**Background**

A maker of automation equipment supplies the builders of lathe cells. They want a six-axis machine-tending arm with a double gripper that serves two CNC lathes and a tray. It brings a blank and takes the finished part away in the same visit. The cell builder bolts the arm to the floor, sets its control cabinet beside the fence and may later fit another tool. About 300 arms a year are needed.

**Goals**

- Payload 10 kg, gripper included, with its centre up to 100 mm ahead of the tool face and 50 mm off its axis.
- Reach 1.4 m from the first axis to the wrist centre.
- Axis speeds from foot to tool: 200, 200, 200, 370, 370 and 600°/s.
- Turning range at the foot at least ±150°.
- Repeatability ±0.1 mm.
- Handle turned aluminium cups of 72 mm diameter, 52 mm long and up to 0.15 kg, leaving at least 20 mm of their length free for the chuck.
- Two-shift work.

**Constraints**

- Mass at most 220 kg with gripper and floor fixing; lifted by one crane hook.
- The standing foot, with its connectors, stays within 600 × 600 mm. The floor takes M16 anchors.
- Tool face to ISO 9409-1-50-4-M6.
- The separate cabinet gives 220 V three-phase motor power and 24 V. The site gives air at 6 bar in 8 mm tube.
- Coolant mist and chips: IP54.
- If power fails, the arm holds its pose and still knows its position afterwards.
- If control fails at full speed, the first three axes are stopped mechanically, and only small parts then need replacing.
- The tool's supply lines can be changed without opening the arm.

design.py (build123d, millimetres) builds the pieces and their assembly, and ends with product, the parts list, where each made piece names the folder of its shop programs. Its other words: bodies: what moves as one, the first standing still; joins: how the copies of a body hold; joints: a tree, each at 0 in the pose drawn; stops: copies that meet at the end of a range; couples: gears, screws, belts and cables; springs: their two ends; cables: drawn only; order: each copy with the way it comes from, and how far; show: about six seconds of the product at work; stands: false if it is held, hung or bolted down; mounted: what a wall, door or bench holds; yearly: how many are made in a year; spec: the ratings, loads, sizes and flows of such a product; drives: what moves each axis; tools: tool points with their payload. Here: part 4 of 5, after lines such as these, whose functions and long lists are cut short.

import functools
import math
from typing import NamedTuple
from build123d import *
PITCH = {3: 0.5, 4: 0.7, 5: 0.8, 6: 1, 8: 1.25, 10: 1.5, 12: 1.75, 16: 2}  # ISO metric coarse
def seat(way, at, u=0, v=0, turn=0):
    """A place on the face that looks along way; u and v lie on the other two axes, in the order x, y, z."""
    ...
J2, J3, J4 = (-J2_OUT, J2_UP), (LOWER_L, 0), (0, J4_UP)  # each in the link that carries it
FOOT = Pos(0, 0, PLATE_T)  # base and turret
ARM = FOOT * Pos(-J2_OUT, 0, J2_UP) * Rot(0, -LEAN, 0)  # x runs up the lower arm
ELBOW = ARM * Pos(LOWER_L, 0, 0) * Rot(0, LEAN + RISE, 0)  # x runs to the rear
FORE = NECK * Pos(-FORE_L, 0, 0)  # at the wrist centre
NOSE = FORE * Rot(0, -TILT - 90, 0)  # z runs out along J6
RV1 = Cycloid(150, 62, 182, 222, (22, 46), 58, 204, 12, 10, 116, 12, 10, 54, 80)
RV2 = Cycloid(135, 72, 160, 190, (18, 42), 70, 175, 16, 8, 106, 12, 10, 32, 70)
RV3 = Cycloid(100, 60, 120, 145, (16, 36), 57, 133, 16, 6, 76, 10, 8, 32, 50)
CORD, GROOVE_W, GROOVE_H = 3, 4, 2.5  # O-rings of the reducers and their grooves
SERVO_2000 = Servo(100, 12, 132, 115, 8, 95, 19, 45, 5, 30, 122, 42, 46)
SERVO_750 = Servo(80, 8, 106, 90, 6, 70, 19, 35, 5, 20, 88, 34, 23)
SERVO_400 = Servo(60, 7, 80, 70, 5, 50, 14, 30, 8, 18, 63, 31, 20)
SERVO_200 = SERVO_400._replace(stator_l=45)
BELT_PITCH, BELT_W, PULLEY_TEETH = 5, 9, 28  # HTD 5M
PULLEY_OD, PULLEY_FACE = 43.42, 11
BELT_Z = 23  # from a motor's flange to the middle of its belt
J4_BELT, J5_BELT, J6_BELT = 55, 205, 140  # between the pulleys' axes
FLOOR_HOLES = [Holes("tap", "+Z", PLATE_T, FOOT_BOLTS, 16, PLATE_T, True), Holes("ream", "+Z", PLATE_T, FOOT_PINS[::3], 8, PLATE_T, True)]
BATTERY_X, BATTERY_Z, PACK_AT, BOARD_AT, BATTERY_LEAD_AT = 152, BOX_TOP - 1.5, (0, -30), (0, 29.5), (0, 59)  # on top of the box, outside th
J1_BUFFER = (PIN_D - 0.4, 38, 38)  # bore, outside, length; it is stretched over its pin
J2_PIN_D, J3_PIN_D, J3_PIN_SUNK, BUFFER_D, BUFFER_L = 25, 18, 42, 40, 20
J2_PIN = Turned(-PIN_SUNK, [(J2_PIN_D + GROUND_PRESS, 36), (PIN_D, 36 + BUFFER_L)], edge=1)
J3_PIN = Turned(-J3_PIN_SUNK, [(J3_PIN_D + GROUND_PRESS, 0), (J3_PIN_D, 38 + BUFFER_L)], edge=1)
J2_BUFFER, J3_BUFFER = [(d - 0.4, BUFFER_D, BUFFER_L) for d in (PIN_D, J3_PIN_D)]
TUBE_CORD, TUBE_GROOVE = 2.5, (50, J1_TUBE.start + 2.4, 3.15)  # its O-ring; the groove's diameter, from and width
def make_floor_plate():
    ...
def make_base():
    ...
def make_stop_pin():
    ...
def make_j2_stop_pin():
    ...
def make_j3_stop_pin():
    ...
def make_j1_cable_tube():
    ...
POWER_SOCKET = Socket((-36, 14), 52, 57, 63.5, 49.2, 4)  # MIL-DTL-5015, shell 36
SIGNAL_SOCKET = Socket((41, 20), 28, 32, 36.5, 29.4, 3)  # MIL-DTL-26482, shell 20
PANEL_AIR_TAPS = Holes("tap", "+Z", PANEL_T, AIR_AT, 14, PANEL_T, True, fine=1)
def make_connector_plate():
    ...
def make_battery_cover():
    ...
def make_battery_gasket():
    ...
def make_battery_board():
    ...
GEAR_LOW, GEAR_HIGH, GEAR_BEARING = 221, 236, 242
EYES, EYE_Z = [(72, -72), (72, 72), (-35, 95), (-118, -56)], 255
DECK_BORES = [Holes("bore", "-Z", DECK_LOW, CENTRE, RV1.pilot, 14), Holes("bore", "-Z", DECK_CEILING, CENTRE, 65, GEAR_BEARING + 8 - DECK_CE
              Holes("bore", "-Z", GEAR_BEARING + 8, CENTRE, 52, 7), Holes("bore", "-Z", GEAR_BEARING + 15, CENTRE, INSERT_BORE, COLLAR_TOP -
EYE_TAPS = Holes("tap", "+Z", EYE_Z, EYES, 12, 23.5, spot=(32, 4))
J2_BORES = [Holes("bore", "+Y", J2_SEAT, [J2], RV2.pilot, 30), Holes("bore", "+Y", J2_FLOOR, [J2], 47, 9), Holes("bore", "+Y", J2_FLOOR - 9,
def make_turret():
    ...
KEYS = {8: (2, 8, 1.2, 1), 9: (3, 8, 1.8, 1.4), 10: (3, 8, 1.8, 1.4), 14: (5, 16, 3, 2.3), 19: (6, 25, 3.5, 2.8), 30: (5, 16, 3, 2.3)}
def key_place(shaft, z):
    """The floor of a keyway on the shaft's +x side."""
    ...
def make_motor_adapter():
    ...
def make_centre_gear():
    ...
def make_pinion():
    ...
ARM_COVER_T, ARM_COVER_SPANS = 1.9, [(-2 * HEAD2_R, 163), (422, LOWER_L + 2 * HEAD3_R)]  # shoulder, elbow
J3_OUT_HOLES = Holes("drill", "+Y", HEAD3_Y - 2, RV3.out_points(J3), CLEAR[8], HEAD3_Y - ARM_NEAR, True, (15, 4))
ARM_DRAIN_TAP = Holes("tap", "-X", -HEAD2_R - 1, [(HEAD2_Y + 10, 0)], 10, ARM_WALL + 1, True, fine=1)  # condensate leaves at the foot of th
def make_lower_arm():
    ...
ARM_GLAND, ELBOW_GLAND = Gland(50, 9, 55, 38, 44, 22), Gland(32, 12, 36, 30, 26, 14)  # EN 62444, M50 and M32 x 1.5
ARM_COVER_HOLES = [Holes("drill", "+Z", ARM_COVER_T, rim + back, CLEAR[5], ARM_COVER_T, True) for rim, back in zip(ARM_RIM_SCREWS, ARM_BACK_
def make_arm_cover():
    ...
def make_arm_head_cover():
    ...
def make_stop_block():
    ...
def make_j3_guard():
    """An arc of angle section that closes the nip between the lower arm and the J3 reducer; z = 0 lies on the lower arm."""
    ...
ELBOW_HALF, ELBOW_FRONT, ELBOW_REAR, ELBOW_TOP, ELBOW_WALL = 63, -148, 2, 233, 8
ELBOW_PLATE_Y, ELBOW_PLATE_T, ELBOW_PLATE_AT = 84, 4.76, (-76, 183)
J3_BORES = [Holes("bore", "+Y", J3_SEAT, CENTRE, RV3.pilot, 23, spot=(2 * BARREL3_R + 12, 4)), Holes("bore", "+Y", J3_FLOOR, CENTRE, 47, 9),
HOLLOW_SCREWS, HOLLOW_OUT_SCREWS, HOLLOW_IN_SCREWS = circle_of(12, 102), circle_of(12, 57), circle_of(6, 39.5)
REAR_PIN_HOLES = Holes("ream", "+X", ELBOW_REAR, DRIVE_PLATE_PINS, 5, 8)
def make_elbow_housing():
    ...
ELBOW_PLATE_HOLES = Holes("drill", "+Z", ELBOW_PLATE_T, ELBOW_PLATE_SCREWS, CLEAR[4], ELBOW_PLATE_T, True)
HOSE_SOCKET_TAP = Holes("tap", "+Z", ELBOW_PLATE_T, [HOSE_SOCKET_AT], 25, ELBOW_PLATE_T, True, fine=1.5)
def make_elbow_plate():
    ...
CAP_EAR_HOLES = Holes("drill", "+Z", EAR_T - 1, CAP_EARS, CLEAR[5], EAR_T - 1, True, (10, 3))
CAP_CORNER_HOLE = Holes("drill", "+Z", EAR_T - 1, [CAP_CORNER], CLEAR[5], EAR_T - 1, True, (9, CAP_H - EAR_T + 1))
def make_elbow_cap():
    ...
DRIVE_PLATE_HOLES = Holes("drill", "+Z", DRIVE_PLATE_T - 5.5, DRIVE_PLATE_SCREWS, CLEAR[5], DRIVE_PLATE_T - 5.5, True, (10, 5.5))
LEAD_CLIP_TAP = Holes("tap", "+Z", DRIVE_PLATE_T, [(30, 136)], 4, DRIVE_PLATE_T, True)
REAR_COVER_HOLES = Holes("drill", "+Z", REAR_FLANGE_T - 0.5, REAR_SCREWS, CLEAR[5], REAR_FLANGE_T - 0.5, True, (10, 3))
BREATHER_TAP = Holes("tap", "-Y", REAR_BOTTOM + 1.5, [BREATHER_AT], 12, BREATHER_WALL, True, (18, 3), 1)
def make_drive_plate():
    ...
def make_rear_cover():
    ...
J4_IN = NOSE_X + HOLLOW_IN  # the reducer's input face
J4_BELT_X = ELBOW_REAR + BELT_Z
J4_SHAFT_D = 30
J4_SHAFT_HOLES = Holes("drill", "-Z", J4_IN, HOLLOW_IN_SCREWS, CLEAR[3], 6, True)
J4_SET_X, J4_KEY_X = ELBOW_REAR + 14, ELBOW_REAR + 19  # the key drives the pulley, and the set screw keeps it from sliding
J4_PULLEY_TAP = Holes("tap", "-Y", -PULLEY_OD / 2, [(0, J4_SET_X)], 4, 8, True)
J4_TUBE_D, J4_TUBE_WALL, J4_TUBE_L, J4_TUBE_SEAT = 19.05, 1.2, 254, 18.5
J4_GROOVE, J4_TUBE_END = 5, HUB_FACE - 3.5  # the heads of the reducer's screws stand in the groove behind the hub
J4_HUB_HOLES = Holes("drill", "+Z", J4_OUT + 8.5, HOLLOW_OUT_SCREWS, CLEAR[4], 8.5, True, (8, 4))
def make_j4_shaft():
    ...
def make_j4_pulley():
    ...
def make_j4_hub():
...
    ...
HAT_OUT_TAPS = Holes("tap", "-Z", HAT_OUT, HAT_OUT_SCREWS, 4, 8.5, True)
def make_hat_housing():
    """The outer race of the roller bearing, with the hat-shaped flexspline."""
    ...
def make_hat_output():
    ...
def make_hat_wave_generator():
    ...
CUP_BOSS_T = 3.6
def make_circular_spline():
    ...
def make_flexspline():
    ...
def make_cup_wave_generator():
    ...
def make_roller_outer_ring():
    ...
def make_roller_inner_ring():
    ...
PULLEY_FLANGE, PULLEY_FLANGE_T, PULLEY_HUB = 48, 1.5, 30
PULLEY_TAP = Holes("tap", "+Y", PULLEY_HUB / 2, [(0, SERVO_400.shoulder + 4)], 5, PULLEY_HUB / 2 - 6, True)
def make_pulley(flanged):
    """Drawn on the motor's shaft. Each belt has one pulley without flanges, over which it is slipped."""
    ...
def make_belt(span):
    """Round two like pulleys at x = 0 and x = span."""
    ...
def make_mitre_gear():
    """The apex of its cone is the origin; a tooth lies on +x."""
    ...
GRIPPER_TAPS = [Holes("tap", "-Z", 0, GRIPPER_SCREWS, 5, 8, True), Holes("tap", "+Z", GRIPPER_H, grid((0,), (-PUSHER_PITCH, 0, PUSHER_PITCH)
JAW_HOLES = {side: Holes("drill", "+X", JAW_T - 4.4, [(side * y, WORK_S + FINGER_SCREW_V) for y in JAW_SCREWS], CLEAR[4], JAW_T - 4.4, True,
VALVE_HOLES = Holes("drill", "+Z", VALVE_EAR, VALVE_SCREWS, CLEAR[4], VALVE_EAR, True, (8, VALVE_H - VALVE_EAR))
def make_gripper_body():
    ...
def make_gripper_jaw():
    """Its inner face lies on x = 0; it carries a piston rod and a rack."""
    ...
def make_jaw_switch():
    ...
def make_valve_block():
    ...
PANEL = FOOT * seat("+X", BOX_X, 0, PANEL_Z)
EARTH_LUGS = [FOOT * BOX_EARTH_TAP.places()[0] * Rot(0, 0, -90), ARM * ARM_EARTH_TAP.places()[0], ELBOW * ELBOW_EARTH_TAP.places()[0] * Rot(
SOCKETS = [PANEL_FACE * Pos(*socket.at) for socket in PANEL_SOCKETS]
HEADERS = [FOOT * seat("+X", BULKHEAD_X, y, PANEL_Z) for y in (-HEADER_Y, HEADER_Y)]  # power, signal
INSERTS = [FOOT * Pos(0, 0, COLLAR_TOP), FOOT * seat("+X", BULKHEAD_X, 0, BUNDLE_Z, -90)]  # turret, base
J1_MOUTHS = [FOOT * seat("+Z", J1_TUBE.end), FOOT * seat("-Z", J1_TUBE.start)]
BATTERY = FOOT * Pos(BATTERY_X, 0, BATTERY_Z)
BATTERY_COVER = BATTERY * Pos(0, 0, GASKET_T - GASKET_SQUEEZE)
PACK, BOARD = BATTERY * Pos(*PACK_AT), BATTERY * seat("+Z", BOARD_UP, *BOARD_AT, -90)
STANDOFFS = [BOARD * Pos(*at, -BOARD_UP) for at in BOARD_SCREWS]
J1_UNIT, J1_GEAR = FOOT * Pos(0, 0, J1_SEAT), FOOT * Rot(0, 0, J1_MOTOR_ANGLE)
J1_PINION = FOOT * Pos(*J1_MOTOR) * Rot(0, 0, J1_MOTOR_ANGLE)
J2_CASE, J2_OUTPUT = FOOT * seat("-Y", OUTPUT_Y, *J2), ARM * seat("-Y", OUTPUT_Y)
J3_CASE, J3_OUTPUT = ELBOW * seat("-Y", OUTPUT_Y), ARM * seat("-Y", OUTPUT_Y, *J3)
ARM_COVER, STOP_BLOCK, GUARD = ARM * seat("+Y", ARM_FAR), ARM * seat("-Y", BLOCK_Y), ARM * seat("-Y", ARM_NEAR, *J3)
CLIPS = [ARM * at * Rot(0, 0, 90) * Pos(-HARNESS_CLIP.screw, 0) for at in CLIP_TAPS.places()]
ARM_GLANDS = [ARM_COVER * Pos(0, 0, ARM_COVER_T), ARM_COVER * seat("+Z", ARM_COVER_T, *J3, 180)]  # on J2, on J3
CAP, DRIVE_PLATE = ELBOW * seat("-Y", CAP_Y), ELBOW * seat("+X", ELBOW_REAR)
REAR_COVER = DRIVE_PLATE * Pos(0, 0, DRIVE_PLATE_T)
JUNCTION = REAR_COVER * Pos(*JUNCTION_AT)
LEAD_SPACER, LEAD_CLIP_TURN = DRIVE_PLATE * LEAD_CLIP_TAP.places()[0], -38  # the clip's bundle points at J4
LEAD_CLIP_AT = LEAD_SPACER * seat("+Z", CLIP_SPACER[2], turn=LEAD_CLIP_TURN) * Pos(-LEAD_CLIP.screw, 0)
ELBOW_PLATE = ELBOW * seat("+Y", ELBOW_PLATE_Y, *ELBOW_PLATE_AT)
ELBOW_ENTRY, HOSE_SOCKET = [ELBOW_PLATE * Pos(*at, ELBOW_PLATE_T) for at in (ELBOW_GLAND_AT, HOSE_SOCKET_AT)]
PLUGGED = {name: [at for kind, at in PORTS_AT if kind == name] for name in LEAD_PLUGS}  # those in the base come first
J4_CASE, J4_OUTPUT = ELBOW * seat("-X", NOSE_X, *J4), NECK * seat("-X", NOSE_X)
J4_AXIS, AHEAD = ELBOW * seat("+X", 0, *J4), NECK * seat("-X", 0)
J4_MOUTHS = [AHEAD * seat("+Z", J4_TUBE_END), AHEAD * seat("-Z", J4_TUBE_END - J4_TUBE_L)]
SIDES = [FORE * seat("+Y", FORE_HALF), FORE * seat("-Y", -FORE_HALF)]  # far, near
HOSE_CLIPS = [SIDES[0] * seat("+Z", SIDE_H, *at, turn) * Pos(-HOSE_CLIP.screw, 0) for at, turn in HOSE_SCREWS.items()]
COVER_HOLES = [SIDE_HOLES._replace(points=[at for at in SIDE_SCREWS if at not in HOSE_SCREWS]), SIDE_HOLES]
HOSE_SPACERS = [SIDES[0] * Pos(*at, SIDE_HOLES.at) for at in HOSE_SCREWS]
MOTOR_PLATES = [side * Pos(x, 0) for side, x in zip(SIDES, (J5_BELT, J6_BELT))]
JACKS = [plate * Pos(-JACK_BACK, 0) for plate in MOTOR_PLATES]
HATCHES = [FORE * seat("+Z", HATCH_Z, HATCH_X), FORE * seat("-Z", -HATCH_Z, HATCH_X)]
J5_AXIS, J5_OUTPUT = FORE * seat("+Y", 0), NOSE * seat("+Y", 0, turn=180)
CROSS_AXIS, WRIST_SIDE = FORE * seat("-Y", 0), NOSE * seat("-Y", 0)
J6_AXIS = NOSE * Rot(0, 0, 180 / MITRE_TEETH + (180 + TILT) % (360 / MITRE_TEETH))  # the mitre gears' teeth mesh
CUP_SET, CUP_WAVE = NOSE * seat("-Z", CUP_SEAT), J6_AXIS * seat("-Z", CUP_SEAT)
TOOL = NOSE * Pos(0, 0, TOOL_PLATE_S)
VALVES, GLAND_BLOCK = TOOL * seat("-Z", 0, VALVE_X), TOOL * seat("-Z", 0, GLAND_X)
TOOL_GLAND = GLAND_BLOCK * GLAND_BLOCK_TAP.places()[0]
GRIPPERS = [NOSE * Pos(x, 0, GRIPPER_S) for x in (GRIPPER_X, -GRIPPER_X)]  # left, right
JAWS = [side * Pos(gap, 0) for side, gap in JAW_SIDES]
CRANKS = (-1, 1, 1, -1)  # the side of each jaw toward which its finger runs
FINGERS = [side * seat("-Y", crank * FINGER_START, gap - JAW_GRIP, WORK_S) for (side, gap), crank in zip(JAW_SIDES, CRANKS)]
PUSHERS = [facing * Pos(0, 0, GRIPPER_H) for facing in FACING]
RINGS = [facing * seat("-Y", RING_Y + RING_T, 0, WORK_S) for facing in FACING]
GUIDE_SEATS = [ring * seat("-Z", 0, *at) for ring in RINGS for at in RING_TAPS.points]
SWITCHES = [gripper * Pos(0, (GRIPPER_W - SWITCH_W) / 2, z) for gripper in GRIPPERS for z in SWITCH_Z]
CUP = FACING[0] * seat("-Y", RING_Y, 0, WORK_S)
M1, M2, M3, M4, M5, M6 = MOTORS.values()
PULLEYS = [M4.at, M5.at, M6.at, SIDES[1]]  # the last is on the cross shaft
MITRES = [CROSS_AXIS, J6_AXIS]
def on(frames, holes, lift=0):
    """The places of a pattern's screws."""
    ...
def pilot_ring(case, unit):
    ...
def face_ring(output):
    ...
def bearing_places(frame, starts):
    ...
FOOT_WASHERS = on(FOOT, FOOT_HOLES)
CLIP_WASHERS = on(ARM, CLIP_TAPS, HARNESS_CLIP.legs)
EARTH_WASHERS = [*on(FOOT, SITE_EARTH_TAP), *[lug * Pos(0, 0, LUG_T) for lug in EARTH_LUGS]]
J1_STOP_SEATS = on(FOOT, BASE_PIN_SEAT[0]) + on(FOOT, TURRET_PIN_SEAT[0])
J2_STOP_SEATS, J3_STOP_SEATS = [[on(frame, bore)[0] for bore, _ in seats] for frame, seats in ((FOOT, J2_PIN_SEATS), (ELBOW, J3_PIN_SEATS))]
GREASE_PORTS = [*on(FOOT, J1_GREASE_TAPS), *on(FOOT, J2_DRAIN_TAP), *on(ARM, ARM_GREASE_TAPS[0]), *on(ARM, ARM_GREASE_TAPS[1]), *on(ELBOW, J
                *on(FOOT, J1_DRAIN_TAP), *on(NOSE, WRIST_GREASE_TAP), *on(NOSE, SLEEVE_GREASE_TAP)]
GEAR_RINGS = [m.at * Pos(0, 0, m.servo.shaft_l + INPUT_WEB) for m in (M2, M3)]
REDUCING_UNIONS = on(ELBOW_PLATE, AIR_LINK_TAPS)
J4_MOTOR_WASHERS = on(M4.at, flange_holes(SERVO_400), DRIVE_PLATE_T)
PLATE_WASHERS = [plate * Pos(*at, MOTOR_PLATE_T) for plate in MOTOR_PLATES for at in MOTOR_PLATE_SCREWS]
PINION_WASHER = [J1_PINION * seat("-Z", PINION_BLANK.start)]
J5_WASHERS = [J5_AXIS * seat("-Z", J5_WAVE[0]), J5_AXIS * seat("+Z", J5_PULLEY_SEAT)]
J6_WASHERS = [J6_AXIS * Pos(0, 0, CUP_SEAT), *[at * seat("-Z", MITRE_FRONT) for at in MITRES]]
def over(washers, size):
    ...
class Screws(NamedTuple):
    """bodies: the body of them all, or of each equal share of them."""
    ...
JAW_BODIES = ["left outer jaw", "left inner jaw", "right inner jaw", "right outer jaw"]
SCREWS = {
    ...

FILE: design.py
    "Arm cover screw": Screws("ISO7380", 5, 10, [at for holes in ARM_COVER_HOLES for at in on(ARM_COVER, holes)], "lower arm"),
    "J3 output screw": Screws("ISO4762", 8, 30, on(ARM, J3_OUT_HOLES), "lower arm"),
    "J3 case screw": Screws("ISO4762", 6, 35, on(J3_CASE, case_holes(RV3)), "elbow"),
    "J3 motor screw": Screws("ISO4762", 6, 20, on(M3.at, flange_holes(SERVO_750)), "elbow"),
    "Elbow cap screw": Screws("ISO4762", 5, 20, on(CAP, CAP_EAR_HOLES) + on(CAP, CAP_CORNER_HOLE), "elbow"),
    "J4 case screw": Screws("ISO4762", 4, 16, on(J4_CASE, HOLLOW_HOLES), "elbow"),
    "J4 shaft screw": Screws("ISO4762", 3, 10, [J4_AXIS * Pos(*at, J4_IN + J4_SHAFT_HOLES.depth) for at in HOLLOW_IN_SCREWS], "J4 shaft"),
    "J4 pulley screw": Screws("ISO4026", 4, 6, on(J4_AXIS, J4_PULLEY_TAP, (J4_SHAFT_D - PULLEY_OD) / 2 + 6), "J4 shaft"),
    "J4 motor screw": Screws("ISO4762", 5, 16, over(J4_MOTOR_WASHERS, WASHERS[5]), "elbow"),
    "Drive plate screw": Screws("ISO4762", 5, 16, on(DRIVE_PLATE, DRIVE_PLATE_HOLES), "elbow"),
    "Junction screw": Screws("ISO4762", 3, 10, on(JUNCTION, JUNCTION_HOLES), "elbow"),
    "Lead clip screw": Screws("ISO4762", 4, 40, on(DRIVE_PLATE, LEAD_CLIP_TAP, CLIP_SPACER[2] + LEAD_CLIP.legs), "elbow"),
    "Elbow plate screw": Screws("ISO7380", 4, 14, on(ELBOW_PLATE, ELBOW_PLATE_HOLES), "elbow"),
    "Rear cover screw": Screws("ISO4762", 5, 25, on(REAR_COVER, REAR_COVER_HOLES), "elbow"),
    "J4 hub screw": Screws("ISO4762", 4, 14, on(AHEAD, J4_HUB_HOLES), "forearm"),
    "Neck screw": Screws("ISO4762", 6, 20, on(AHEAD, NECK_HOLES), "forearm"),
    "Forearm screw": Screws("ISO4762", 6, 25, on(AHEAD, SQUARE_HOLES), "forearm"),
    "Wrist motor screw": Screws("ISO4762", 5, 10, on(MOTOR_PLATES, MOTOR_PLATE_HOLES), "forearm"),
    "Motor plate screw": Screws("ISO4762", 5, 14, over(PLATE_WASHERS, WASHERS[5]), "forearm"),
    "Tension block screw": Screws("ISO4762", 4, 16, on(JACKS, JACK_HOLES), "forearm"),
    "Jack screw": Screws("ISO4026", 4, 16, [plate * seat("-X", -MOTOR_PLATE_L / 2 - 16, 0, JACK_UP) for plate in MOTOR_PLATES], "forearm"),
    "Pulley screw": Screws("ISO4026", 5, 6, on(PULLEYS, PULLEY_TAP, (SERVO_400.shaft - PULLEY_HUB) / 2 + 6), ["J4 rotor", "J5 rotor", "J6 rotor", "cross shaft"]),
    "Side cover screw": Screws("ISO7380", 4, 12, [at for side, holes in zip(SIDES, COVER_HOLES) for at in on(side, holes)], "forearm"),
    "Hose clip screw": Screws("ISO4762", 4, 45, [at * Pos(HOSE_CLIP.screw, 0, HOSE_CLIP.legs) for at in HOSE_CLIPS], "forearm"),
    "Hatch screw": Screws("ISO10642", 4, 10, on(HATCHES, HATCH_HOLES), "forearm"),
    "J5 case screw": Screws("ISO4762", 3, 25, on(J5_AXIS, J5_CAP_HOLES), "forearm"),
    "J5 shaft screw": Screws("ISO7380", 3, 8, over(J5_WASHERS, J5_DISC), "J5 shaft"),
    "J5 output screw": Screws("ISO4762", 4, 16, on(NOSE, J5_OUT_HOLES), "wrist"),
    "Wrist hub screw": Screws("ISO4762", 4, 20, on(WRIST_SIDE, WRIST_HUB_HOLES), "wrist"),
    "Mitre gear screw": Screws("ISO7380", 3, 8, over(J6_WASHERS[1:], J6_DISC), ["cross shaft", "J6 shaft"]),
    "J6 shaft screw": Screws("ISO7380", 3, 8, over(J6_WASHERS[:1], J6_DISC), "J6 shaft"),
    "J6 spline screw": Screws("ISO4762", 3, 20, on(NOSE, J6_CARRIER_HOLES), "wrist"),
    "J6 retainer screw": Screws("ISO10642", 3, 10, on(NOSE, RETAINER_HOLES), "wrist"),
    "J6 sleeve screw": Screws("ISO4762", 4, 16, on(NOSE, SLEEVE_HOLES), "wrist"),
    "Flexspline screw": Screws("ISO4762", 5, 20, on(NOSE, CLAMP_DISC_HOLES, CUP_BOSS_T), "flange"),
    "Tool post screw": Screws("ISO4762", 6, 14, on(NOSE, POST_HOLES), "flange"),
    "Tool plate screw": Screws("ISO4762", 5, 12, on(TOOL, TOOL_PLATE_POST), "flange"),
    "Gripper screw": Screws("ISO10642", 5, 16, on(TOOL, TOOL_PLATE_GRIPPERS), "flange"),
    "Valve screw": Screws("ISO4762", 4, 20, on(VALVES, VALVE_HOLES), "flange"),
    "Gland block screw": Screws("ISO4762", 4, 40, on(GLAND_BLOCK, GLAND_BLOCK_HOLES), "flange"),
    "Pusher block screw": Screws("ISO7380", 5, 20, on(PUSHERS, PUSHER_HOLES), "flange"),
    "Finger screw": Screws("ISO4762", 4, 16, [at for jaw, crank in zip(JAWS, CRANKS) for at in on(jaw, JAW_HOLES[crank])], JAW_BODIES),
}


def fitted(name):
    screws = SCREWS[name]
    return [at * make_screw(*screws[:3]) for at in screws.places]


def plugged(name):
    return [at * make_lead_plug(name) for at in PLUGGED[name]]


if __name__ == "__main__":
    large = [make(SERVO_2000) for make in (make_motor_housing, make_motor_stator, make_motor_rotor, make_motor_brake, make_motor_encoder)]
    small = [make(SERVO_200) for make in (make_motor_housing, make_motor_stator, make_motor_rotor, make_motor_brake, make_motor_encoder)]
    side_cover, hatch, motor_plate, pulley, mitre, insert = make_side_cover(), make_hatch(), make_motor_plate(), make_pulley(True), make_mitre_gear(), make_lead_seal(HARNESS_SEAL, J1_WAYS)
    power_plug, encoder_plug, small_plug = make_round_plug("power"), make_round_plug("encoder"), make_small_plug()
    gripper, jaw, finger, mirrored_finger, jack = make_gripper_body(), make_gripper_jaw(), make_finger(), make_mirrored_finger(), make_tension_block()
    backing_ring, pusher_block, pusher_spring = make_backing_ring(), make_pusher_block(), make_pusher_spring()
    stop_pin, j2_stop_pin, j3_stop_pin = make_stop_pin(), make_j2_stop_pin(), make_j3_stop_pin()
    assembly = Compound(children=[
        Pos() * make_floor_plate(),  # Floor plate-1
        *[at * make_dowel(8, 30) for at in on(Pos(), FLOOR_HOLES[1], -15)],  # Foot pin
        FOOT * make_base(),  # Base-1
        *[at * make_ring(*WASHERS[16]) for at in FOOT_WASHERS],  # Foot washer
        FOOT * make_j1_cable_tube(),  # J1 cable tube-1
        FOOT * Pos(0, 0, TUBE_GROOVE[1] + TUBE_GROOVE[2] / 2) * make_o_ring(TUBE_GROOVE[0], TUBE_CORD),  # Tube ring-1
        PANEL * make_connector_plate(),  # Connector plate-1
        SOCKETS[0] * make_panel_socket(POWER_SOCKET),  # Power socket-1
        SOCKETS[1] * make_panel_socket(SIGNAL_SOCKET),  # Signal socket-1
        HEADERS[0] * make_header(HEADER_PORTS[0]),  # Power header-1
        HEADERS[1] * make_header(HEADER_PORTS[1]),  # Signal header-1
        *plugged("Arm power plug"),  # Arm power plug
        *plugged("Arm signal plug"),  # Arm signal plug
        *plugged("Motor lead plug"),  # Motor lead plug
        *plugged("Wrist lead plug"),  # Wrist lead plug
        *plugged("Encoder lead plug"),  # Encoder lead plug
        *plugged("Tool lead plug"),  # Tool lead plug
        *[at * make_tube_bush(*J1_BUSH) for at in J1_MOUTHS],  # J1 tube bush
        *[at * make_air_union(8) for at in on(PANEL, PANEL_AIR_TAPS)],  # Air union
        *[at * make_earth_lug() for at in EARTH_LUGS],  # Earth lug
        *[at * make_ring(*WASHERS[5]) for at in EARTH_WASHERS],  # Earth washer
        PACK * make_battery_pack(),  # Battery pack-1
        *[at * make_standoff() for at in STANDOFFS],  # Standoff
        BOARD * make_battery_board(),  # Battery board-1
        BATTERY * Pos(*BATTERY_LEAD_AT, -BATTERY_BUSH[2]) * make_ring(*BATTERY_BUSH, 0.5),  # Battery lead bush-1
        BATTERY * make_battery_gasket(),  # Battery gasket-1
        BATTERY_COVER * make_battery_cover(),  # Battery cover-1
        J1_UNIT * make_reducer_carrier(RV1),  # J1 reducer carrier-1
        J1_UNIT * make_reducer_case(RV1),  # J1 reducer case-1
        J1_UNIT * make_input_sleeve(),  # J1 reducer input sleeve-1
        face_ring(J1_UNIT) * make_o_ring(RV1.face_ring),  # J1 face ring-1
        pilot_ring(J1_UNIT, RV1) * make_o_ring(RV1.pilot - 2 * GROOVE_H),  # J1 pilot ring-1
        J1_GEAR * make_centre_gear(),  # Centre gear-1
        FOOT * Pos(0, 0, GEAR_BEARING) * make_thin_inner_ring(6810),  # Gear bearing inner ring-1
        FOOT * Pos(0, 0, GEAR_BEARING) * make_thin_outer_ring(6810),  # Gear bearing outer ring-1

        FOOT * seat("-Z", DECK_BORES[3].at) * make_lip_seal(*J1_SEAL),  # J1 seal-1
        FOOT * make_turret(),  # Turret-1
        *[at * insert for at in INSERTS],  # Harness seal
        *[at * stop_pin for at in J1_STOP_SEATS],  # Stop pin
        J1_STOP_SEATS[0] * make_ring(*J1_BUFFER, 1),  # J1 buffer-1
        *[at * j2_stop_pin for at in J2_STOP_SEATS],  # J2 stop pin
        *[at * j3_stop_pin for at in J3_STOP_SEATS],  # J3 stop pin
        *[at * Pos(0, 0, J2_PIN.end - BUFFER_L) * make_ring(*J2_BUFFER, 1) for at in J2_STOP_SEATS],  # J2 buffer
        *[at * Pos(0, 0, J3_PIN.end - BUFFER_L) * make_ring(*J3_BUFFER, 1) for at in J3_STOP_SEATS],  # J3 buffer
        *[at * Rot(0, 0, 90) * make_eye_bolt() for at in on(FOOT, EYE_TAPS)],  # Eye bolt
        *[at * make_ring(*PLUG_RING) for at in GREASE_PORTS],  # Plug ring
        *[at * make_grease_plug() for at in over(GREASE_PORTS, PLUG_RING)],  # Grease plug
        J1_PINION * make_motor_adapter(),  # Motor adapter-1
        J1_PINION * make_pinion(),  # Pinion-1
        PINION_WASHER[0] * make_ring(*PINION_DISC),  # Pinion washer-1
        *[m.at * large[0] for m in (M1, M2)],  # Motor 2 kW housing
        *[m.at * large[1] for m in (M1, M2)],  # Motor 2 kW stator
        *[m.at * large[2] for m in (M1, M2)],  # Motor 2 kW rotor
        *[m.at * large[3] for m in (M1, M2)],  # Motor 2 kW brake
        *[m.at * large[4] for m in (M1, M2)],  # Motor 2 kW encoder
        *[m.plug("power") * power_plug for m in (M1, M2)],  # Power plug
        *[m.plug("encoder") * encoder_plug for m in (M1, M2)],  # Encoder plug
        *[m.key * make_key(19) for m in (M1, M2, M3)],  # Key 6
        M2.at * make_input_gear(SERVO_2000),  # J2 reducer input gear-1
        *[at * make_ring(*GEAR_RING) for at in GEAR_RINGS],  # Input gear ring
        FOOT * seat("+Y", J2_BORES[2].at, *J2) * make_lip_seal(*INPUT_SEAL),  # Input seal-1
        J2_CASE * make_reducer_case(RV2),  # J2 reducer case-1
        J2_OUTPUT * make_reducer_carrier(RV2),  # J2 reducer carrier-1
        face_ring(J2_OUTPUT) * make_o_ring(RV2.face_ring),  # J2 face ring-1
        pilot_ring(J2_CASE, RV2) * make_o_ring(RV2.pilot - 2 * GROOVE_H),  # J2 pilot ring-1
        ARM * make_lower_arm(),  # Lower arm-1
        ARM_COVER * make_arm_cover(),  # Arm cover-1
        ARM_COVER * make_arm_head_cover(),  # Arm head cover-1
        ARM_GLANDS[0] * make_harness_gland(ARM_GLAND, ARM_WAYS[:4]),  # J2 gland-1
        ARM_GLANDS[1] * make_harness_gland(ARM_GLAND, ARM_WAYS),  # J3 gland-1
        *[at * seat("-Z", -ARM_COVER_T) * make_locknut(ARM_GLAND) for at in ARM_GLANDS],  # Arm gland nut
        on(ARM, ARM_DRAIN_TAP, -0.5)[0] * make_drain_plug(),  # Drain plug-1
        STOP_BLOCK * make_stop_block(),  # Stop block-1
        GUARD * make_j3_guard(),  # J3 guard-1
        *[at * make_clip(HARNESS_CLIP) for at in CLIPS],  # Harness clip
        *[at * make_ring(*WASHERS[6]) for at in CLIP_WASHERS],  # Clip washer
        J3_OUTPUT * make_reducer_carrier(RV3),  # J3 reducer carrier-1
        J3_CASE * make_reducer_case(RV3),  # J3 reducer case-1
        face_ring(J3_OUTPUT) * make_o_ring(RV3.face_ring),  # J3 face ring-1
        pilot_ring(J3_CASE, RV3) * make_o_ring(RV3.pilot - 2 * GROOVE_H),  # J3 pilot ring-1
        M3.at * make_input_gear(SERVO_750),  # J3 reducer input gear-1
        ELBOW * seat("+Y", J3_BORES[2].at) * make_lip_seal(*INPUT_SEAL),  # Input seal-2
        ELBOW * make_elbow_housing(),  # Elbow housing-1
        CAP * make_elbow_cap(),  # Elbow cap-1
        M3.at * make_motor_housing(SERVO_750),  # Motor 750 W housing-1
        M3.at * make_motor_stator(SERVO_750),  # Motor 750 W stator-1
        M3.at * make_motor_rotor(SERVO_750),  # Motor 750 W rotor-1
        M3.at * make_motor_brake(SERVO_750),  # Motor 750 W brake-1
        M3.at * make_motor_encoder(SERVO_750),  # Motor 750 W encoder-1
        M4.at * make_motor_housing(SERVO_400),  # Motor 400 W housing-1
        M4.at * make_motor_stator(SERVO_400),  # Motor 400 W stator-1
        M4.at * make_motor_rotor(SERVO_400),  # Motor 400 W rotor-1
        M4.at * make_motor_brake(SERVO_400),  # Motor 400 W brake-1
        M4.at * make_motor_encoder(SERVO_400),  # Motor 400 W encoder-1
        *[m.at * small[0] for m in (M5, M6)],  # Motor 200 W housing
        *[m.at * small[1] for m in (M5, M6)],  # Motor 200 W stator
        *[m.at * small[2] for m in (M5, M6)],  # Motor 200 W rotor
        *[m.at * small[3] for m in (M5, M6)],  # Motor 200 W brake
        *[m.at * small[4] for m in (M5, M6)],  # Motor 200 W encoder
        *[m.plug("power") * small_plug for m in (M3, M4, M5, M6)],  # Small power plug
        *[m.plug("encoder") * small_plug for m in (M3, M4, M5, M6)],  # Small encoder plug
        *[at * make_key(14) for at in [*[shaft * key_place(SERVO_400.shaft, SERVO_400.key_z) for shaft in PULLEYS], J4_AXIS * key_place(J4_SHAFT_D, J4_KEY_X)]],  # Key 5
        *[at * pulley for at in PULLEYS[:3]],  # Flanged pulley
        PULLEYS[3] * make_pulley(False),  # Plain pulley-1
        DRIVE_PLATE * make_drive_plate(),  # Drive plate-1
        *[at * make_dowel(5, 16) for at in on(ELBOW, REAR_PIN_HOLES, -REAR_PIN_HOLES.depth)],  # Drive plate pin
        *[at * make_ring(*WASHERS[5]) for at in J4_MOTOR_WASHERS],  # J4 motor washer
        *[at * make_air_union(4) for at in REDUCING_UNIONS],  # Reducing union
        JUNCTION * make_junction(),  # Junction connector-1
        LEAD_SPACER * make_ring(*CLIP_SPACER),  # Lead clip spacer-1
        LEAD_CLIP_AT * make_clip(LEAD_CLIP),  # Lead clip-1
        REAR_COVER * make_rear_cover(),  # Rear cover-1
        on(REAR_COVER, BREATHER_TAP)[0] * make_breather(),  # Breather-1
        ELBOW_PLATE * make_elbow_plate(),  # Elbow plate-1
        ELBOW_ENTRY * make_harness_gland(ELBOW_GLAND, ELBOW_WAYS),  # Elbow gland-1
        ELBOW_ENTRY * seat("-Z", -ELBOW_PLATE_T) * make_locknut(ELBOW_GLAND),  # Elbow gland nut-1
        HOSE_SOCKET * make_hose_socket(),  # Hose socket-1
        HOSE_SOCKET * make_hose_plug(),  # Hose plug-1
        J4_CASE * make_hollow_housing(),  # J4 reducer housing-1
        J4_CASE * make_hollow_input(),  # J4 reducer input-1
        J4_OUTPUT * make_hollow_output(),  # J4 reducer output-1
        J4_AXIS * make_j4_shaft(),  # J4 shaft-1
        J4_AXIS * Pos(0, 0, ELBOW_REAR) * make_inner_ring(6806),  # J4 bearing inner ring-1
        J4_AXIS * Pos(0, 0, ELBOW_REAR) * make_outer_ring(6806),  # J4 bearing outer ring-1
        J4_AXIS * make_j4_pulley(),  # J4 pulley-1
        J4_AXIS * seat("+Z", J4_BELT_X, turn=90) * make_belt(J4_BELT),  # J4 belt-1
        AHEAD * make_j4_hub(),  # J4 hub-1
        AHEAD * Pos(0, 0, J4_TUBE_END - J4_TUBE_L) * make_j4_cable_tube(),  # J4 cable tube-1
        *[at * make_tube_bush(*J4_BUSH) for at in J4_MOUTHS],  # J4 tube bush
        AHEAD * make_neck(),  # Neck-1
        on(FORE, FORE_REAR_HOLES[1], -8)[0] * make_dowel(6, 16),  # Forearm pin-1
        FORE * make_forearm(),  # Forearm-1
        *[at * make_ring(*CLIP_SPACER) for at in HOSE_SPACERS],  # Hose clip spacer
        *[at * make_clip(HOSE_CLIP) for at in HOSE_CLIPS],  # Hose clip
        *[at * side_cover for at in SIDES],  # Side cover
        *[at * hatch for at in HATCHES],  # Hatch
        *[at * motor_plate for at in MOTOR_PLATES],  # Motor plate
        *[at * make_ring(*WASHERS[5]) for at in PLATE_WASHERS],  # Motor plate washer
        *[at * jack for at in JACKS],  # Tension block
        SIDES[0] * Pos(0, 0, BELT_Z) * make_belt(J5_BELT),  # J5 belt-1
        SIDES[1] * Pos(0, 0, BELT_Z) * make_belt(J6_BELT),  # J6 belt-1
        J5_AXIS * make_hat_housing(),  # J5 reducer housing-1
        J5_OUTPUT * make_hat_output(),  # J5 reducer output-1
        J5_AXIS * make_hat_wave_generator(),  # J5 reducer wave generator-1
        J5_AXIS * make_j5_cap(),  # J5 cap-1
        J5_AXIS * seat("-Z", J5_CAP.start + J5_SEAL[2]) * make_lip_seal(*J5_SEAL),  # J5 seal-1
        *[at * make_inner_ring(6801) for at in bearing_places(J5_AXIS, J5_BEARINGS)],  # J5 bearing inner ring
        *[at * make_outer_ring(6801) for at in bearing_places(J5_AXIS, J5_BEARINGS)],  # J5 bearing outer ring
        J5_AXIS * make_j5_spacer(),  # J5 spacer-1
        J5_AXIS * make_j5_shaft(),  # J5 shaft-1
        *[J5_AXIS * key_place(*key) * make_key(9) for key in J5_KEYS],  # Key 3
        J5_AXIS * make_j5_pulley(),  # J5 pulley-1
        *[at * make_ring(*J5_DISC) for at in J5_WASHERS],  # J5 shaft washer
        NOSE * make_wrist_body(),  # Wrist body-1
        WRIST_SIDE * make_wrist_hub(),  # Wrist hub-1
        WRIST_SIDE * seat("-Z", WRIST_HUB.start + CROSS_SEAL[2]) * make_lip_seal(*CROSS_SEAL),  # Cross seal-1
        WRIST_SIDE * Pos(0, 0, EAR_BEARING) * make_thin_inner_ring(6812),  # Ear bearing inner ring-1
        CROSS_AXIS * Pos(0, 0, EAR_BEARING) * make_thin_outer_ring(6812),  # Ear bearing outer ring-1
        *[at * make_inner_ring(6802) for at in bearing_places(CROSS_AXIS, CROSS_BEARINGS)],  # Cross bearing inner ring
        *[at * make_outer_ring(6802) for at in bearing_places(CROSS_AXIS, CROSS_BEARINGS)],  # Cross bearing outer ring
        CROSS_AXIS * make_cross_shaft(),  # Cross shaft-1
        CROSS_AXIS * Pos(0, 0, CLIP_GROOVE[1]) * make_circlip(),  # Circlip-1
        *[at * mitre for at in MITRES],  # Mitre gear
        *[at * key_place(MITRE_BORE, z) * make_key(MITRE_BORE) for at, z in zip((*MITRES, J6_AXIS), (MITRE_KEY, *J6_KEYS))],  # Key 2
        J6_AXIS * Pos(0, 0, MITRE_BACK) * make_ring(8, 10.5, J6_BEARINGS[0] - MITRE_BACK),  # Mitre shim-1
        J6_AXIS * make_j6_shaft(),  # J6 shaft-1
        J6_AXIS * make_j6_spacer(),  # J6 spacer-1
        *[at * make_inner_ring(688) for at in bearing_places(NOSE, J6_BEARINGS)],  # J6 bearing inner ring
        *[at * make_outer_ring(688) for at in bearing_places(NOSE, J6_BEARINGS)],  # J6 bearing outer ring
        NOSE * make_j6_carrier(),  # J6 carrier-1
        CUP_SET * make_circular_spline(),  # J6 reducer circular spline-1
        CUP_SET * make_flexspline(),  # J6 reducer flexspline-1
        CUP_WAVE * make_cup_wave_generator(),  # J6 reducer wave generator-1
        *[at * make_ring(*J6_DISC) for at in J6_WASHERS],  # J6 shaft washer
        NOSE * make_j6_sleeve(),  # J6 sleeve-1
        NOSE * Pos(0, 0, ROLLER_S) * make_roller_outer_ring(),  # Flange bearing outer ring-1
        NOSE * Pos(0, 0, ROLLER_S) * make_roller_inner_ring(),  # Flange bearing inner ring-1
        NOSE * make_j6_retainer(),  # J6 retainer-1
        NOSE * seat("-Z", NOSE_END) * make_lip_seal(*J6_SEAL),  # J6 seal-1
        NOSE * make_clamp_disc(),  # Clamp disc-1
        NOSE * make_tool_flange(),  # Tool flange-1
        on(NOSE, TOOL_FLANGE_HOLES[2], -6.5)[0] * make_dowel(6, 12),  # Tool pin-1
        NOSE * make_tool_post(),  # Tool post-1
        on(NOSE, POST_PLATE_PIN, -POST_PLATE_PIN.depth)[0] * make_dowel(5, 12),  # Tool plate pin-1
        TOOL * make_tool_plate(),  # Tool plate-1
        VALVES * make_valve_block(),  # Valve block-1
        GLAND_BLOCK * make_gland_block(),  # Gland block-1
        TOOL_GLAND * make_gland(),  # Tool gland-1
        *[at * gripper for at in GRIPPERS],  # Gripper body
        *[at * jaw for at in JAWS],  # Gripper jaw
        *[at * make_jaw_switch() for at in SWITCHES],  # Jaw switch
        *[at * finger for at in FINGERS[::3]],  # Finger
        *[at * mirrored_finger for at in FINGERS[1:3]],  # Mirrored finger
        *[at * backing_ring for at in RINGS],  # Backing ring
        *[at * pusher_block for at in PUSHERS],  # Pusher block
        *[at * make_guide_screw() for at in GUIDE_SEATS],  # Guide screw
        *[at * pusher_spring for at in GUIDE_SEATS],  # Pusher spring
        CUP * make_cup(),  # Cup-1
        *fitted("Foot screw"),  # Foot screw
        *fitted("Connector plate screw"),  # Connector plate screw
        *fitted("Power socket screw"),  # Power socket screw
        *fitted("Socket screw"),  # Socket screw
        *fitted("Header screw"),  # Header screw
        *fitted("Earth screw"),  # Earth screw
        *fitted("Battery pack screw"),  # Battery pack screw
        *fitted("Battery cover screw"),  # Battery cover screw
        *fitted("Board screw"),  # Board screw
        *fitted("J1 output screw"),  # J1 output screw
        *fitted("J1 case screw"),  # J1 case screw
        *fitted("Stop pin screw"),  # Stop pin screw
        *fitted("Centre gear screw"),  # Centre gear screw
        *fitted("Adapter screw"),  # Adapter screw
        *fitted("J1 motor screw"),  # J1 motor screw
        *fitted("Pinion screw"),  # Pinion screw
        *fitted("J2 motor screw"),  # J2 motor screw
        *fitted("Input gear screw"),  # Input gear screw
        *fitted("J2 case screw"),  # J2 case screw
        *fitted("J2 output screw"),  # J2 output screw
        *fitted("Stop block screw"),  # Stop block screw
        *fitted("J3 guard screw"),  # J3 guard screw
        *fitted("Clip screw"),  # Clip screw
        *fitted("Arm cover screw"),  # Arm cover screw
        *fitted("J3 output screw"),  # J3 output screw
        *fitted("J3 case screw"),  # J3 case screw
        *fitted("J3 motor screw"),  # J3 motor screw
        *fitted("Elbow cap screw"),  # Elbow cap screw
        *fitted("J4 case screw"),  # J4 case screw
        *fitted("J4 shaft screw"),  # J4 shaft screw
        *fitted("J4 pulley screw"),  # J4 pulley screw
        *fitted("J4 motor screw"),  # J4 motor screw
        *fitted("Drive plate screw"),  # Drive plate screw
        *fitted("Junction screw"),  # Junction screw
        *fitted("Lead clip screw"),  # Lead clip screw
        *fitted("Elbow plate screw"),  # Elbow plate screw
        *fitted("Rear cover screw"),  # Rear cover screw
        *fitted("J4 hub screw"),  # J4 hub screw
        *fitted("Neck screw"),  # Neck screw
        *fitted("Forearm screw"),  # Forearm screw
        *fitted("Wrist motor screw"),  # Wrist motor screw
        *fitted("Motor plate screw"),  # Motor plate screw
        *fitted("Tension block screw"),  # Tension block screw
        *fitted("Jack screw"),  # Jack screw
        *fitted("Pulley screw"),  # Pulley screw
        *fitted("Side cover screw"),  # Side cover screw
        *fitted("Hose clip screw"),  # Hose clip screw
        *fitted("Hatch screw"),  # Hatch screw
        *fitted("J5 case screw"),  # J5 case screw
        *fitted("J5 shaft screw"),  # J5 shaft screw
        *fitted("J5 output screw"),  # J5 output screw
        *fitted("Wrist hub screw"),  # Wrist hub screw
        *fitted("Mitre gear screw"),  # Mitre gear screw
        *fitted("J6 shaft screw"),  # J6 shaft screw
        *fitted("J6 spline screw"),  # J6 spline screw
        *fitted("J6 retainer screw"),  # J6 retainer screw
        *fitted("J6 sleeve screw"),  # J6 sleeve screw
        *fitted("Flexspline screw"),  # Flexspline screw
        *fitted("Tool post screw"),  # Tool post screw
        *fitted("Tool plate screw"),  # Tool plate screw
        *fitted("Gripper screw"),  # Gripper screw
        *fitted("Valve screw"),  # Valve screw
        *fitted("Gland block screw"),  # Gland block screw
        *fitted("Pusher block screw"),  # Pusher block screw
        *fitted("Finger screw"),  # Finger screw
    ])

# ---------------------------------------------------------------- pieces

ORANGE, BLACK = "#f8951c paint", "#1b1b1d paint"
IRON, DUCTILE, CAST_ALU, ALU, MILD, C45, ALLOY, GEAR_STEEL = ("cast iron", "ductile iron", "aluminium A356", "aluminium 6061-T6", "mild steel S235", "steel C45",
                                                              "alloy steel 42CrMo4", "case-hardening steel 16MnCr5")
MADE = {"Floor plate": (MILD, "dark grey paint"), "Base": (IRON, ORANGE), "J1 cable tube": (C45, "ground steel"), "Connector plate": (MILD, "zinc steel"), "Battery board": ("FR4", "green"),
        "Turret": (DUCTILE, ORANGE), "Motor adapter": (ALU, "black anodised aluminium"), "Centre gear": (GEAR_STEEL, "ground steel"), "Pinion": (GEAR_STEEL, "ground steel"),
        "Lower arm": (DUCTILE, ORANGE), "Arm cover": (MILD, ORANGE), "Stop block": (C45, ORANGE), "J3 guard": ("PA12", "black plastic"),
        "Elbow housing": (CAST_ALU, ORANGE), "Elbow cap": (CAST_ALU, ORANGE), "Drive plate": (ALU, ORANGE), "Rear cover": (CAST_ALU, ORANGE),
        "J4 shaft": (C45, "steel"), "J4 pulley": (ALU, "aluminium"), "J4 hub": (ALU, ORANGE), "J4 cable tube": (ALU, "aluminium"), "Neck": (CAST_ALU, ORANGE),
        "Forearm": (CAST_ALU, ORANGE), "Side cover": (CAST_ALU, ORANGE), "Hatch": ("aluminium 5052-H32", ORANGE), "Motor plate": (MILD, "zinc steel"), "Tension block": (MILD, "blackened steel"),
        "J5 cap": (ALU, "aluminium"), "J5 spacer": (C45, "steel"), "J5 shaft": (ALLOY, "steel"), "J5 pulley": (ALU, "aluminium"), "Wrist body": (CAST_ALU, ORANGE), "Wrist hub": (C45, "steel"), "Cross shaft": (ALLOY, "steel"),
        "J6 carrier": (ALU, "aluminium"), "J6 shaft": (ALLOY, "steel"), "J6 sleeve": (ALU, ORANGE), "J6 retainer": (C45, ORANGE), "Clamp disc": (ALLOY, "steel"), "Tool flange": (C45, "blackened steel"),
        "Tool post": (ALU, "aluminium"), "Tool plate": (ALU, "aluminium"), "Gland block": (ALU, "black anodised aluminium"), "Finger": (ALU, "dark grey anodised aluminium"),
        "Mirrored finger": (ALU, "dark grey anodised aluminium"), "Backing ring": (MILD, "blackened steel"), "Pusher block": (ALU, "black anodised aluminium"), "Pusher spring": ("spring steel", "steel"),
        "Stop pin": (C45, "blackened steel"), "Battery cover": ("PC-ABS", "black plastic"), "Battery gasket": ("rubber NBR", "black rubber"), "Arm head cover": (MILD, ORANGE),
        "J2 stop pin": (C45, "blackened steel"), "J3 stop pin": (C45, "blackened steel"), "Elbow plate": (MILD, ORANGE), "J6 spacer": (C45, "steel")}


def bought(name, material, finish, grams, *threads):
    return {"bought": name, "material": material, "finish": finish, "grams": grams, **({"threads": sum(threads, [])} if threads else {})}


def motor_pieces(name, servo, rating, grams):
    unit = f"AC servo motor {rating}, with shaft seal, 24 V spring brake and 17-bit multi-turn absolute encoder"
    large = servo is SERVO_2000
    housing_threads = [socket_threads(servo, "power")] if large else [flange_holes(servo).threads()] if servo.m == 5 else []
    return {f"{name} housing": bought(unit, "aluminium", BLACK, round(0.18 * grams), *housing_threads),
            f"{name} stator": bought(unit, "electrical steel and copper", "copper", round(0.3 * grams)),
            f"{name} rotor": bought(unit, "steel and magnets", "steel", round(0.22 * grams), *[shaft_tap(servo).threads()] * (servo.shaft > 14)),
            f"{name} brake": bought(unit, "steel", BLACK, round(0.26 * grams)),
            f"{name} encoder": bought(unit, "aluminium", BLACK, round(0.04 * grams), *([socket_threads(servo, "encoder")] if large else []))}


def cycloid_pieces(joint, unit, name, grams, input_name, *input_threads):
    return {f"{joint} reducer case": bought(name, "alloy steel", "grey steel", grams[0]),
            f"{joint} reducer carrier": bought(name, "alloy steel", "bright steel", grams[1], unit.out_taps.threads()),
            f"{joint} reducer {input_name}": bought(name, "alloy steel", "ground steel", grams[2], *input_threads),
            f"{joint} face ring": {"bought": f"ORING {unit.face_ring}x{CORD}"}, f"{joint} pilot ring": {"bought": f"ORING {unit.pilot - 2 * GROOVE_H:g}x{CORD}"}}


def bearing_pieces(name, number, grams=None):
    d, outside, width = BEARINGS[number]
    return {f"{name} {ring} ring": bought(f"thin section ball bearing {number}, {d} x {outside} x {width}, sealed", "bearing steel", "ground steel", grams / 2) if grams else {"bought": f"BEARING {number}"}
            for ring in ("inner", "outer")}


def lip_seal(size, grams):
    return bought("rotary shaft seal {} x {} x {}, type A, nbr".format(*size), "rubber", "black rubber", grams)


def belt(span):
    teeth = PULLEY_TEETH + 2 * span // BELT_PITCH
    return {**bought(f"timing belt round-tooth 5 mm, {BELT_W} wide, endless, {teeth * BELT_PITCH} long, {teeth} teeth", "rubber", "black rubber", round(0.15 * teeth)), "flexible": True}


def buffer(bore, outside, length):
    grams = round(1.2e-3 * math.pi / 4 * (outside**2 - bore**2) * length)
    return bought(f"polyurethane sleeve {outside} x {round(bore)} x {length}, 90 Shore A", "rubber", "black rubber", grams)


def harness_gland(size, leads, grams):
    return bought(f"cable gland M{size.thread} x 1.5 with O-ring and slit nbr insert for leads of {leads} mm, nylon, IP66", "pa6", "black plastic", grams, male(size.thread, 1.5, 0, -size.thread_l))


def gland_nut(size, grams):
    return bought(f"locknut M{size.thread} x 1.5 for a cable gland, nickel-plated brass", "brass", "nickel", grams, locknut_tap(size).threads())


def key(shaft, grams):
    return bought("parallel key DIN6885 A {0} x {0} x {1}, steel C45".format(*KEYS[shaft]), "steel", "steel", grams)


HOLLOW_UNIT = "strain wave reducer, sealed unit with hollow shaft, size 25, 80 to 1, 63 N m"  # its bearing takes 258 N m of tilt in work, where 190 are asked, and 1000 at rest
HAT_UNIT = "strain wave reducer, hat unit 20 with crossed roller bearing, 80 to 1, 34 N m"
CUP_UNIT = "strain wave reducer, cup component set 17, 50 to 1, 16 N m"
ROLLER_BEARING = "crossed roller bearing 30 x 55 x 10, split outer ring, 8.36 kN"
GRIPPER_UNIT = "air cylinder gripper, wide-opening, bore 16, stroke 32, 6 bar, with rack and pinion between its jaws and two jaw switches"
HOSE_COUPLING = "keyed, two 4 mm air ways, 8 bar, and 8 contacts, 50 V 2 A, IP65"

BOUGHT = {
    **motor_pieces("Motor 2 kW", SERVO_2000, "2 kW, 100 frame, 220 V 11 A, 6.4 N m, 5000 rpm", 7000),
    **motor_pieces("Motor 750 W", SERVO_750, "750 W, 80 frame, 220 V 4.8 A, 2.39 N m, 5000 rpm", 3400),
    **motor_pieces("Motor 400 W", SERVO_400, "400 W, 60 frame, 220 V 2.8 A, 1.27 N m, 6000 rpm", 1700),
    **motor_pieces("Motor 200 W", SERVO_200, "200 W, 60 frame, 220 V 1.5 A, 0.64 N m, 6000 rpm", 1200),
    **cycloid_pieces("J1", RV1, "cycloidal reducer, hollow, with main bearings, 33 to 1, 490 N m", (5600, 7900, 550), "input sleeve", INPUT_SLEEVE_TAPS.threads()),
    **cycloid_pieces("J2", RV2, "cycloidal reducer with main bearings, 121 to 1, 600 N m", (3700, 7100, 240), "input gear"),
    **cycloid_pieces("J3", RV3, "cycloidal reducer with main bearings, 121 to 1, 245 N m", (1800, 3100, 210), "input gear"),
    "J4 reducer housing": bought(HOLLOW_UNIT, "alloy steel", ORANGE, 1428),
    "J4 reducer output": bought(HOLLOW_UNIT, "bearing steel", "bright steel", 420, HOLLOW_OUT_TAPS.threads()),
    "J4 reducer input": bought(HOLLOW_UNIT, "alloy steel", "bright steel", 300, HOLLOW_IN_TAPS.threads()),
    "J5 reducer housing": bought(HAT_UNIT, "bearing steel", "grey steel", 370),
    "J5 reducer output": bought(HAT_UNIT, "bearing steel", "bright steel", 320, HAT_OUT_TAPS.threads()),
    "J5 reducer wave generator": bought(HAT_UNIT, "bearing steel", "bright steel", 110),
    "J6 reducer circular spline": bought(CUP_UNIT, "cast iron", "grey steel", 75),
    "J6 reducer flexspline": bought(CUP_UNIT, "alloy steel", "bright steel", 30),
    "J6 reducer wave generator": bought(CUP_UNIT, "bearing steel", "bright steel", 45),
    **bearing_pieces("Gear bearing", 6810, 52), **bearing_pieces("J4 bearing", 6806), **bearing_pieces("J5 bearing", 6801),
    **bearing_pieces("Ear bearing", 6812, 104), **bearing_pieces("Cross bearing", 6802), **bearing_pieces("J6 bearing", 688),
    "Flange bearing outer ring": bought(ROLLER_BEARING, "bearing steel", "ground steel", 71),
    "Flange bearing inner ring": bought(ROLLER_BEARING, "bearing steel", "ground steel", 49),
    "J1 seal": lip_seal(J1_SEAL, 13), "Input seal": lip_seal(INPUT_SEAL, 16), "J5 seal": lip_seal(J5_SEAL, 1.3), "Cross seal": lip_seal(CROSS_SEAL, 1.5), "J6 seal": lip_seal(J6_SEAL, 4),
    "J4 belt": belt(J4_BELT), "J5 belt": belt(J5_BELT), "J6 belt": belt(J6_BELT),
    "Flanged pulley": bought("timing pulley HTD 5M, 28 teeth, 9 mm belt, bore 14, keyway", "aluminium 6061", "aluminium", 58, PULLEY_TAP.threads()),
    "Plain pulley": bought("timing pulley HTD 5M without flanges, 28 teeth, 9 mm belt, bore 14, keyway", "aluminium 6061", "aluminium", 47, PULLEY_TAP.threads()),
    "Mitre gear": bought("mitre bevel gear, module 1.25, 20 teeth, hardened and ground, bore 8, keyway", "alloy steel", "blackened steel", 25),
    "Key 6": key(19, 6.7), "Key 5": key(14, 2.9), "Key 3": key(9, 0.5), "Key 2": key(8, 0.25),
    "Foot pin": {"bought": "ISO2338 8x30"}, "Drive plate pin": {"bought": "ISO2338 5x16"}, "Forearm pin": {"bought": "ISO2338 6x16"}, "Tool pin": {"bought": "ISO2338 6x12"},
    "Tool plate pin": {"bought": "ISO2338 5x12"},
    "Foot washer": {"bought": "ISO7089 M16"}, "Clip washer": {"bought": "ISO7089 M6"}, **{f"{name} washer": {"bought": "ISO7089 M5"} for name in ("Earth", "J4 motor", "Motor plate")},
    "Pinion washer": bought("large washer DIN440 M6, 6.6 x 22 x 2", "steel", "zinc steel", 5.4),
    "J5 shaft washer": bought("fender washer M3, 3.2 x 12 x 1", "steel", "zinc steel", 0.8),
    "J6 shaft washer": bought("large washer DIN9021 M3, 3.2 x 9 x 0.8", "steel", "zinc steel", 0.3),
    "Mitre shim": bought("shim ring 8 x 10.5 x 0.5", "steel", "steel", 0.2),
    "Circlip": {**bought("shaft circlip DIN 471 15 x 1, groove 14.3 x 1.1", "spring steel", "blackened steel", 0.7), "flexible": True},
    "Guide screw": bought("shoulder screw {} x {}, M{}, ISO 7379, 12.9".format(*GUIDE_ROD), "alloy steel 12.9", "ground steel", 12.5, male(GUIDE_ROD[2], PITCH[GUIDE_ROD[2]], -GUIDE_UNDERCUT, -GUIDE_THREAD)),
    "J1 buffer": buffer(*J1_BUFFER), "J2 buffer": buffer(*J2_BUFFER), "J3 buffer": buffer(*J3_BUFFER),
    "Tube ring": {"bought": f"ORING {TUBE_GROOVE[0]}x{TUBE_CORD}"},
    "Plug ring": bought("flat sealing ring DIN 7603 10 x 14 x 1, copper, for M10", "copper, annealed", "copper", 0.6),
    "Input gear ring": bought("flat sealing ring DIN 7603 6 x 10 x 1, copper, for M6", "copper, annealed", "copper", 0.4),
    "Eye bolt": bought("eye bolt DIN580 M12, 340 kg, steel C15E, zinc-plated", "steel", "zinc steel", 163, male(12, 1.75, 0, -20.5)),
    "Grease plug": bought("screw plug DIN908 M10x1, steel, hexagon socket 5", "steel", "zinc steel", 7.3, male(10, 1, 0, -8)),
    "Harness clip": bought("cushioned loop clamp for a bundle of 25 mm, steel band 15 wide, M6", "zinc steel", "black rubber", 18),
    "J2 gland": harness_gland(ARM_GLAND, "11 and 3 x 8", 72), "J3 gland": harness_gland(ARM_GLAND, "11, 3 x 8 and 4", 72), "Elbow gland": harness_gland(ELBOW_GLAND, "11 and 8", 28),
    "Arm gland nut": gland_nut(ARM_GLAND, 28), "Elbow gland nut": gland_nut(ELBOW_GLAND, 13),
    "Harness seal": bought("split multi-hole sealing insert with collar, 44 mm, for eight leads of 6 to 11 mm, nbr", "rubber", "black rubber", 17),
    "Drain plug": bought("flush drain and breather plug M10 x 1 with sintered bronze filter, hexagon socket 5", "brass", "brass", 4, male(ARM_DRAIN_TAP.d, 1, 0, -8)),
    "Breather": bought("pressure equalising plug M12 x 1 with membrane, nylon, IP66", "pa6", "dark grey plastic", 4, male(BREATHER_TAP.d, 1, 0, -7)),
    "Lead clip": bought("cushioned loop clamp for a bundle of 13 mm, steel band 10 wide, M4", "zinc steel", "black rubber", 5),
    "Hose clip": bought("cushioned loop clamp for a hose of 12 mm, steel band 12 wide, M4", "zinc steel", "black rubber", 5),
    **{f"{name} clip spacer": bought("round spacer {1} x {0} x {2}, steel, zinc-plated".format(*CLIP_SPACER), "steel", "zinc steel", 5.8) for name in ("Hose", "Lead")},
    "Battery lead bush": bought("rubber cable bush 8 x 3.2 x 10, nbr", "rubber", "black rubber", 0.6),
    "J1 tube bush": bought("split cable protection bush for a {1} mm bore, {0} mm clear, nylon".format(*J1_BUSH), "pa6", "black plastic", 1.7),
    "J4 tube bush": bought("split cable protection bush for a 16.7 mm bore, nylon", "pa6", "black plastic", 0.7),
    "Hose socket": bought(f"hybrid circular panel socket M25 x 1.5, {HOSE_COUPLING}", "aluminium", "nickel", 40, male(HOSE_SOCKET_TAP.d, 1.5, 0, -HOSE_SOCKET_BACK), male(ROUND_PLUGS["power"][0], 1.5, 16, 4)),
    "Hose plug": bought(f"hybrid circular plug with a gland for the 12 mm hose, {HOSE_COUPLING}", "aluminium", "nickel", 45, plug_thread("power").threads()),
    "Tool gland": bought("cable gland M20 x 1.5, cable 7 to 13 mm, nylon, IP68", "pa6", "black plastic", 13, male(20, 1.5, 0, -GLAND_THREAD)),
    "Air union": bought("push-in bulkhead union M14 x 1, 8 mm tube, 10 bar", "brass", "nickel", 24, male(14, 1, 0, 4 - UNION_IN)),
    "Reducing union": bought("push-in bulkhead union M14 x 1, 8 mm to 4 mm tube, 10 bar", "brass", "nickel", 28, male(14, 1, 0, 4 - UNION_IN)),
    "Earth lug": bought("crimp ring lug for M5, 6 mm2", "copper", "tin", 1.6),
    "Cup": {**bought("turned cup 72 x 52, the workpiece", "aluminium", "polished aluminium", 120), "prop": True},
    "Power socket": bought("circular flange socket MIL-DTL-5015, shell 36-7, threaded, keyed, 500 V, 7 contacts of 23 A and 40 of 13 A, IP65", "aluminium", "olive green paint", 190),
    "Signal socket": bought("circular flange socket MIL-DTL-26482, shell 20-41, bayonet, keyed, 41 contacts, 250 V 5 A, IP65", "aluminium", "olive green paint", 60),
    "Power header": bought("connector header with pigtails for three plugs, keyed, 600 V, 12 contacts of 26 A and 24 of 13 A", "pa6", "grey plastic", 55),
    "Signal header": bought("screened connector header with pigtails for three plugs, keyed, 42 contacts, 50 V 2 A", "pa6", "grey plastic", 28),
    "Junction connector": bought("rectangular feed-through connector for four plugs on each side, keyed, 12 contacts of 250 V 5 A and 12 screened of 50 V 2 A", "pa6", "grey plastic", 25),
    **{name: bought(f"latching crimp plug, keyed, {rating}", "pa6", "grey plastic", grams) for name, (rating, grams) in zip(LEAD_PLUGS, (
        ("24 contacts at 4.2 mm, hooded, 600 V 13 A", 28), ("30 contacts at 2 mm, screened, 50 V 2 A", 7), ("6 contacts at 5.7 mm, 600 V 26 A", 7), ("6 contacts at 3 mm, 250 V 5 A", 1.5),
        ("6 contacts at 2 mm, screened, 50 V 2 A", 1), ("8 contacts at 2 mm, 50 V 2 A", 1)))},
    "Power plug": bought("right-angle circular plug, keyed, 7 contacts, 500 V 35 A", "aluminium", BLACK, 95, plug_thread("power").threads()),
    "Encoder plug": bought("right-angle circular plug, keyed, 7 contacts, 50 V 3 A", "aluminium", BLACK, 35, plug_thread("encoder").threads()),
    "Small power plug": bought("right-angle motor plug, keyed, 6 contacts, 250 V 15 A", "pa6", "black plastic", 5),
    "Small encoder plug": bought("right-angle encoder plug, keyed, 7 contacts, 50 V 1 A", "pa6", "black plastic", 5),
    "Battery pack": bought("encoder backup pack, two primary cells of 3.6 V 2.4 Ah in parallel, each behind its diode, in a holder with thermal fuse, lead and plug", "abs", "purple plastic", 45),
    "Standoff": bought("male-female hexagon standoff M3 x 8 + 6, 5.5 across flats, brass", "brass", "brass", 1.78, STANDOFF_TAP.threads(), male(STANDOFF_M, STANDOFF_PITCH, -0.75, -STANDOFF_STUD)),
    "Gripper body": bought(GRIPPER_UNIT, "aluminium", "aluminium", 270, *[taps.threads() for taps in GRIPPER_TAPS]),
    "Gripper jaw": bought(GRIPPER_UNIT, "aluminium", "aluminium", 160),
    "Jaw switch": bought(GRIPPER_UNIT, "pa6", "black plastic", 0.4),
    "Valve block": bought("manifold with two 5/2 solenoid valves and four switch inputs, 24 V 1 W, 7 bar", "aluminium", BLACK, 85),
    **{name: {"bought": f"{s.standard} {'' if s.standard == 'TAPPING' else 'M'}{s.m}x{s.length}", "finish": "blackened steel"} for name, s in SCREWS.items()},
}

# ---------------------------------------------------------------- bodies and joints


def one(*names):
    return [name if name[-1].isdigit() and "-" in name else f"{name}-1" for name in names]


def many(name, count, first=1):
    return [f"{name}-{k}" for k in range(first, first + count)]


def plugs(joint):
    k = int(joint[1])
    return [f"Power plug-{k}", f"Encoder plug-{k}"] if k < 3 else [f"Small power plug-{k - 2}", f"Small encoder plug-{k - 2}"]


HEADER_PLUGS = [["Arm power plug-1", *many("Motor lead plug", 2)], ["Arm signal plug-1", *many("Encoder lead plug", 2)]]
JUNCTION_PLUGS = [[*many("Wrist lead plug", 2, first), *many("Encoder lead plug", 2, first + 2)] for first in (1, 3)]  # rear, front
PUSHER_BODIES = ["left pusher", "right pusher"]
FIXED_PARTS = ("housing", "stator", "brake", "encoder")
BODIES = {
    "base": [],
    "turret": one("Turret", "J1 reducer case", "J1 pilot ring", "Gear bearing outer ring", "J1 seal", "Harness seal", "Stop pin-2", "Motor adapter", "Input seal", "J2 reducer case", "J2 pilot ring")
    + many("J2 stop pin", 2) + many("J2 buffer", 2) + many("Eye bolt", len(EYES)) + many("Grease plug", 3) + many("Plug ring", 3),
    "J1 gear": one("Centre gear", "J1 reducer input sleeve", "Gear bearing inner ring"),
    "J1 rotor": one("Pinion", "Pinion washer", "Key 6-1"),
    "J2 rotor": one("J2 reducer input gear", "Input gear ring-1", "Key 6-2"),
    "lower arm": one("Lower arm", "Arm cover", "Arm head cover", "Stop block", "J3 guard", "Earth lug-2", "Earth washer-3", "J2 reducer carrier", "J2 face ring", "J3 reducer carrier", "J3 face ring")
    + one("J2 gland", "J3 gland", "Drain plug") + many("Arm gland nut", 2) + many("Harness clip", 2) + many("Clip washer", 2) + many("Grease plug", 2, 4) + many("Plug ring", 2, 4),
    "elbow": one("Elbow housing", "Elbow cap", "J3 reducer case", "J3 pilot ring", "Input seal-2", "Drive plate", "Junction connector", "Rear cover", "Elbow gland", "J4 reducer housing", "J4 bearing outer ring", "J4 belt")
    + many("Drive plate pin", 2) + many("J4 motor washer", 4) + many("Reducing union", 2) + one("Breather", "Grease plug-6", "Plug ring-6", "Lead clip", "Lead clip spacer", "Earth lug-3", "Earth washer-4")
    + one("Elbow plate", "Elbow gland nut", "Hose socket", "Hose plug", "Tool lead plug") + many("J3 stop pin", 2) + many("J3 buffer", 2) + sum(JUNCTION_PLUGS, []),
    "J3 rotor": one("J3 reducer input gear", "Input gear ring-2", "Key 6-3"),
    "J4 shaft": one("J4 shaft", "J4 reducer input", "J4 bearing inner ring", "J4 pulley", "Key 5-5"),
    "J4 rotor": one("Flanged pulley-1", "Key 5-1"),
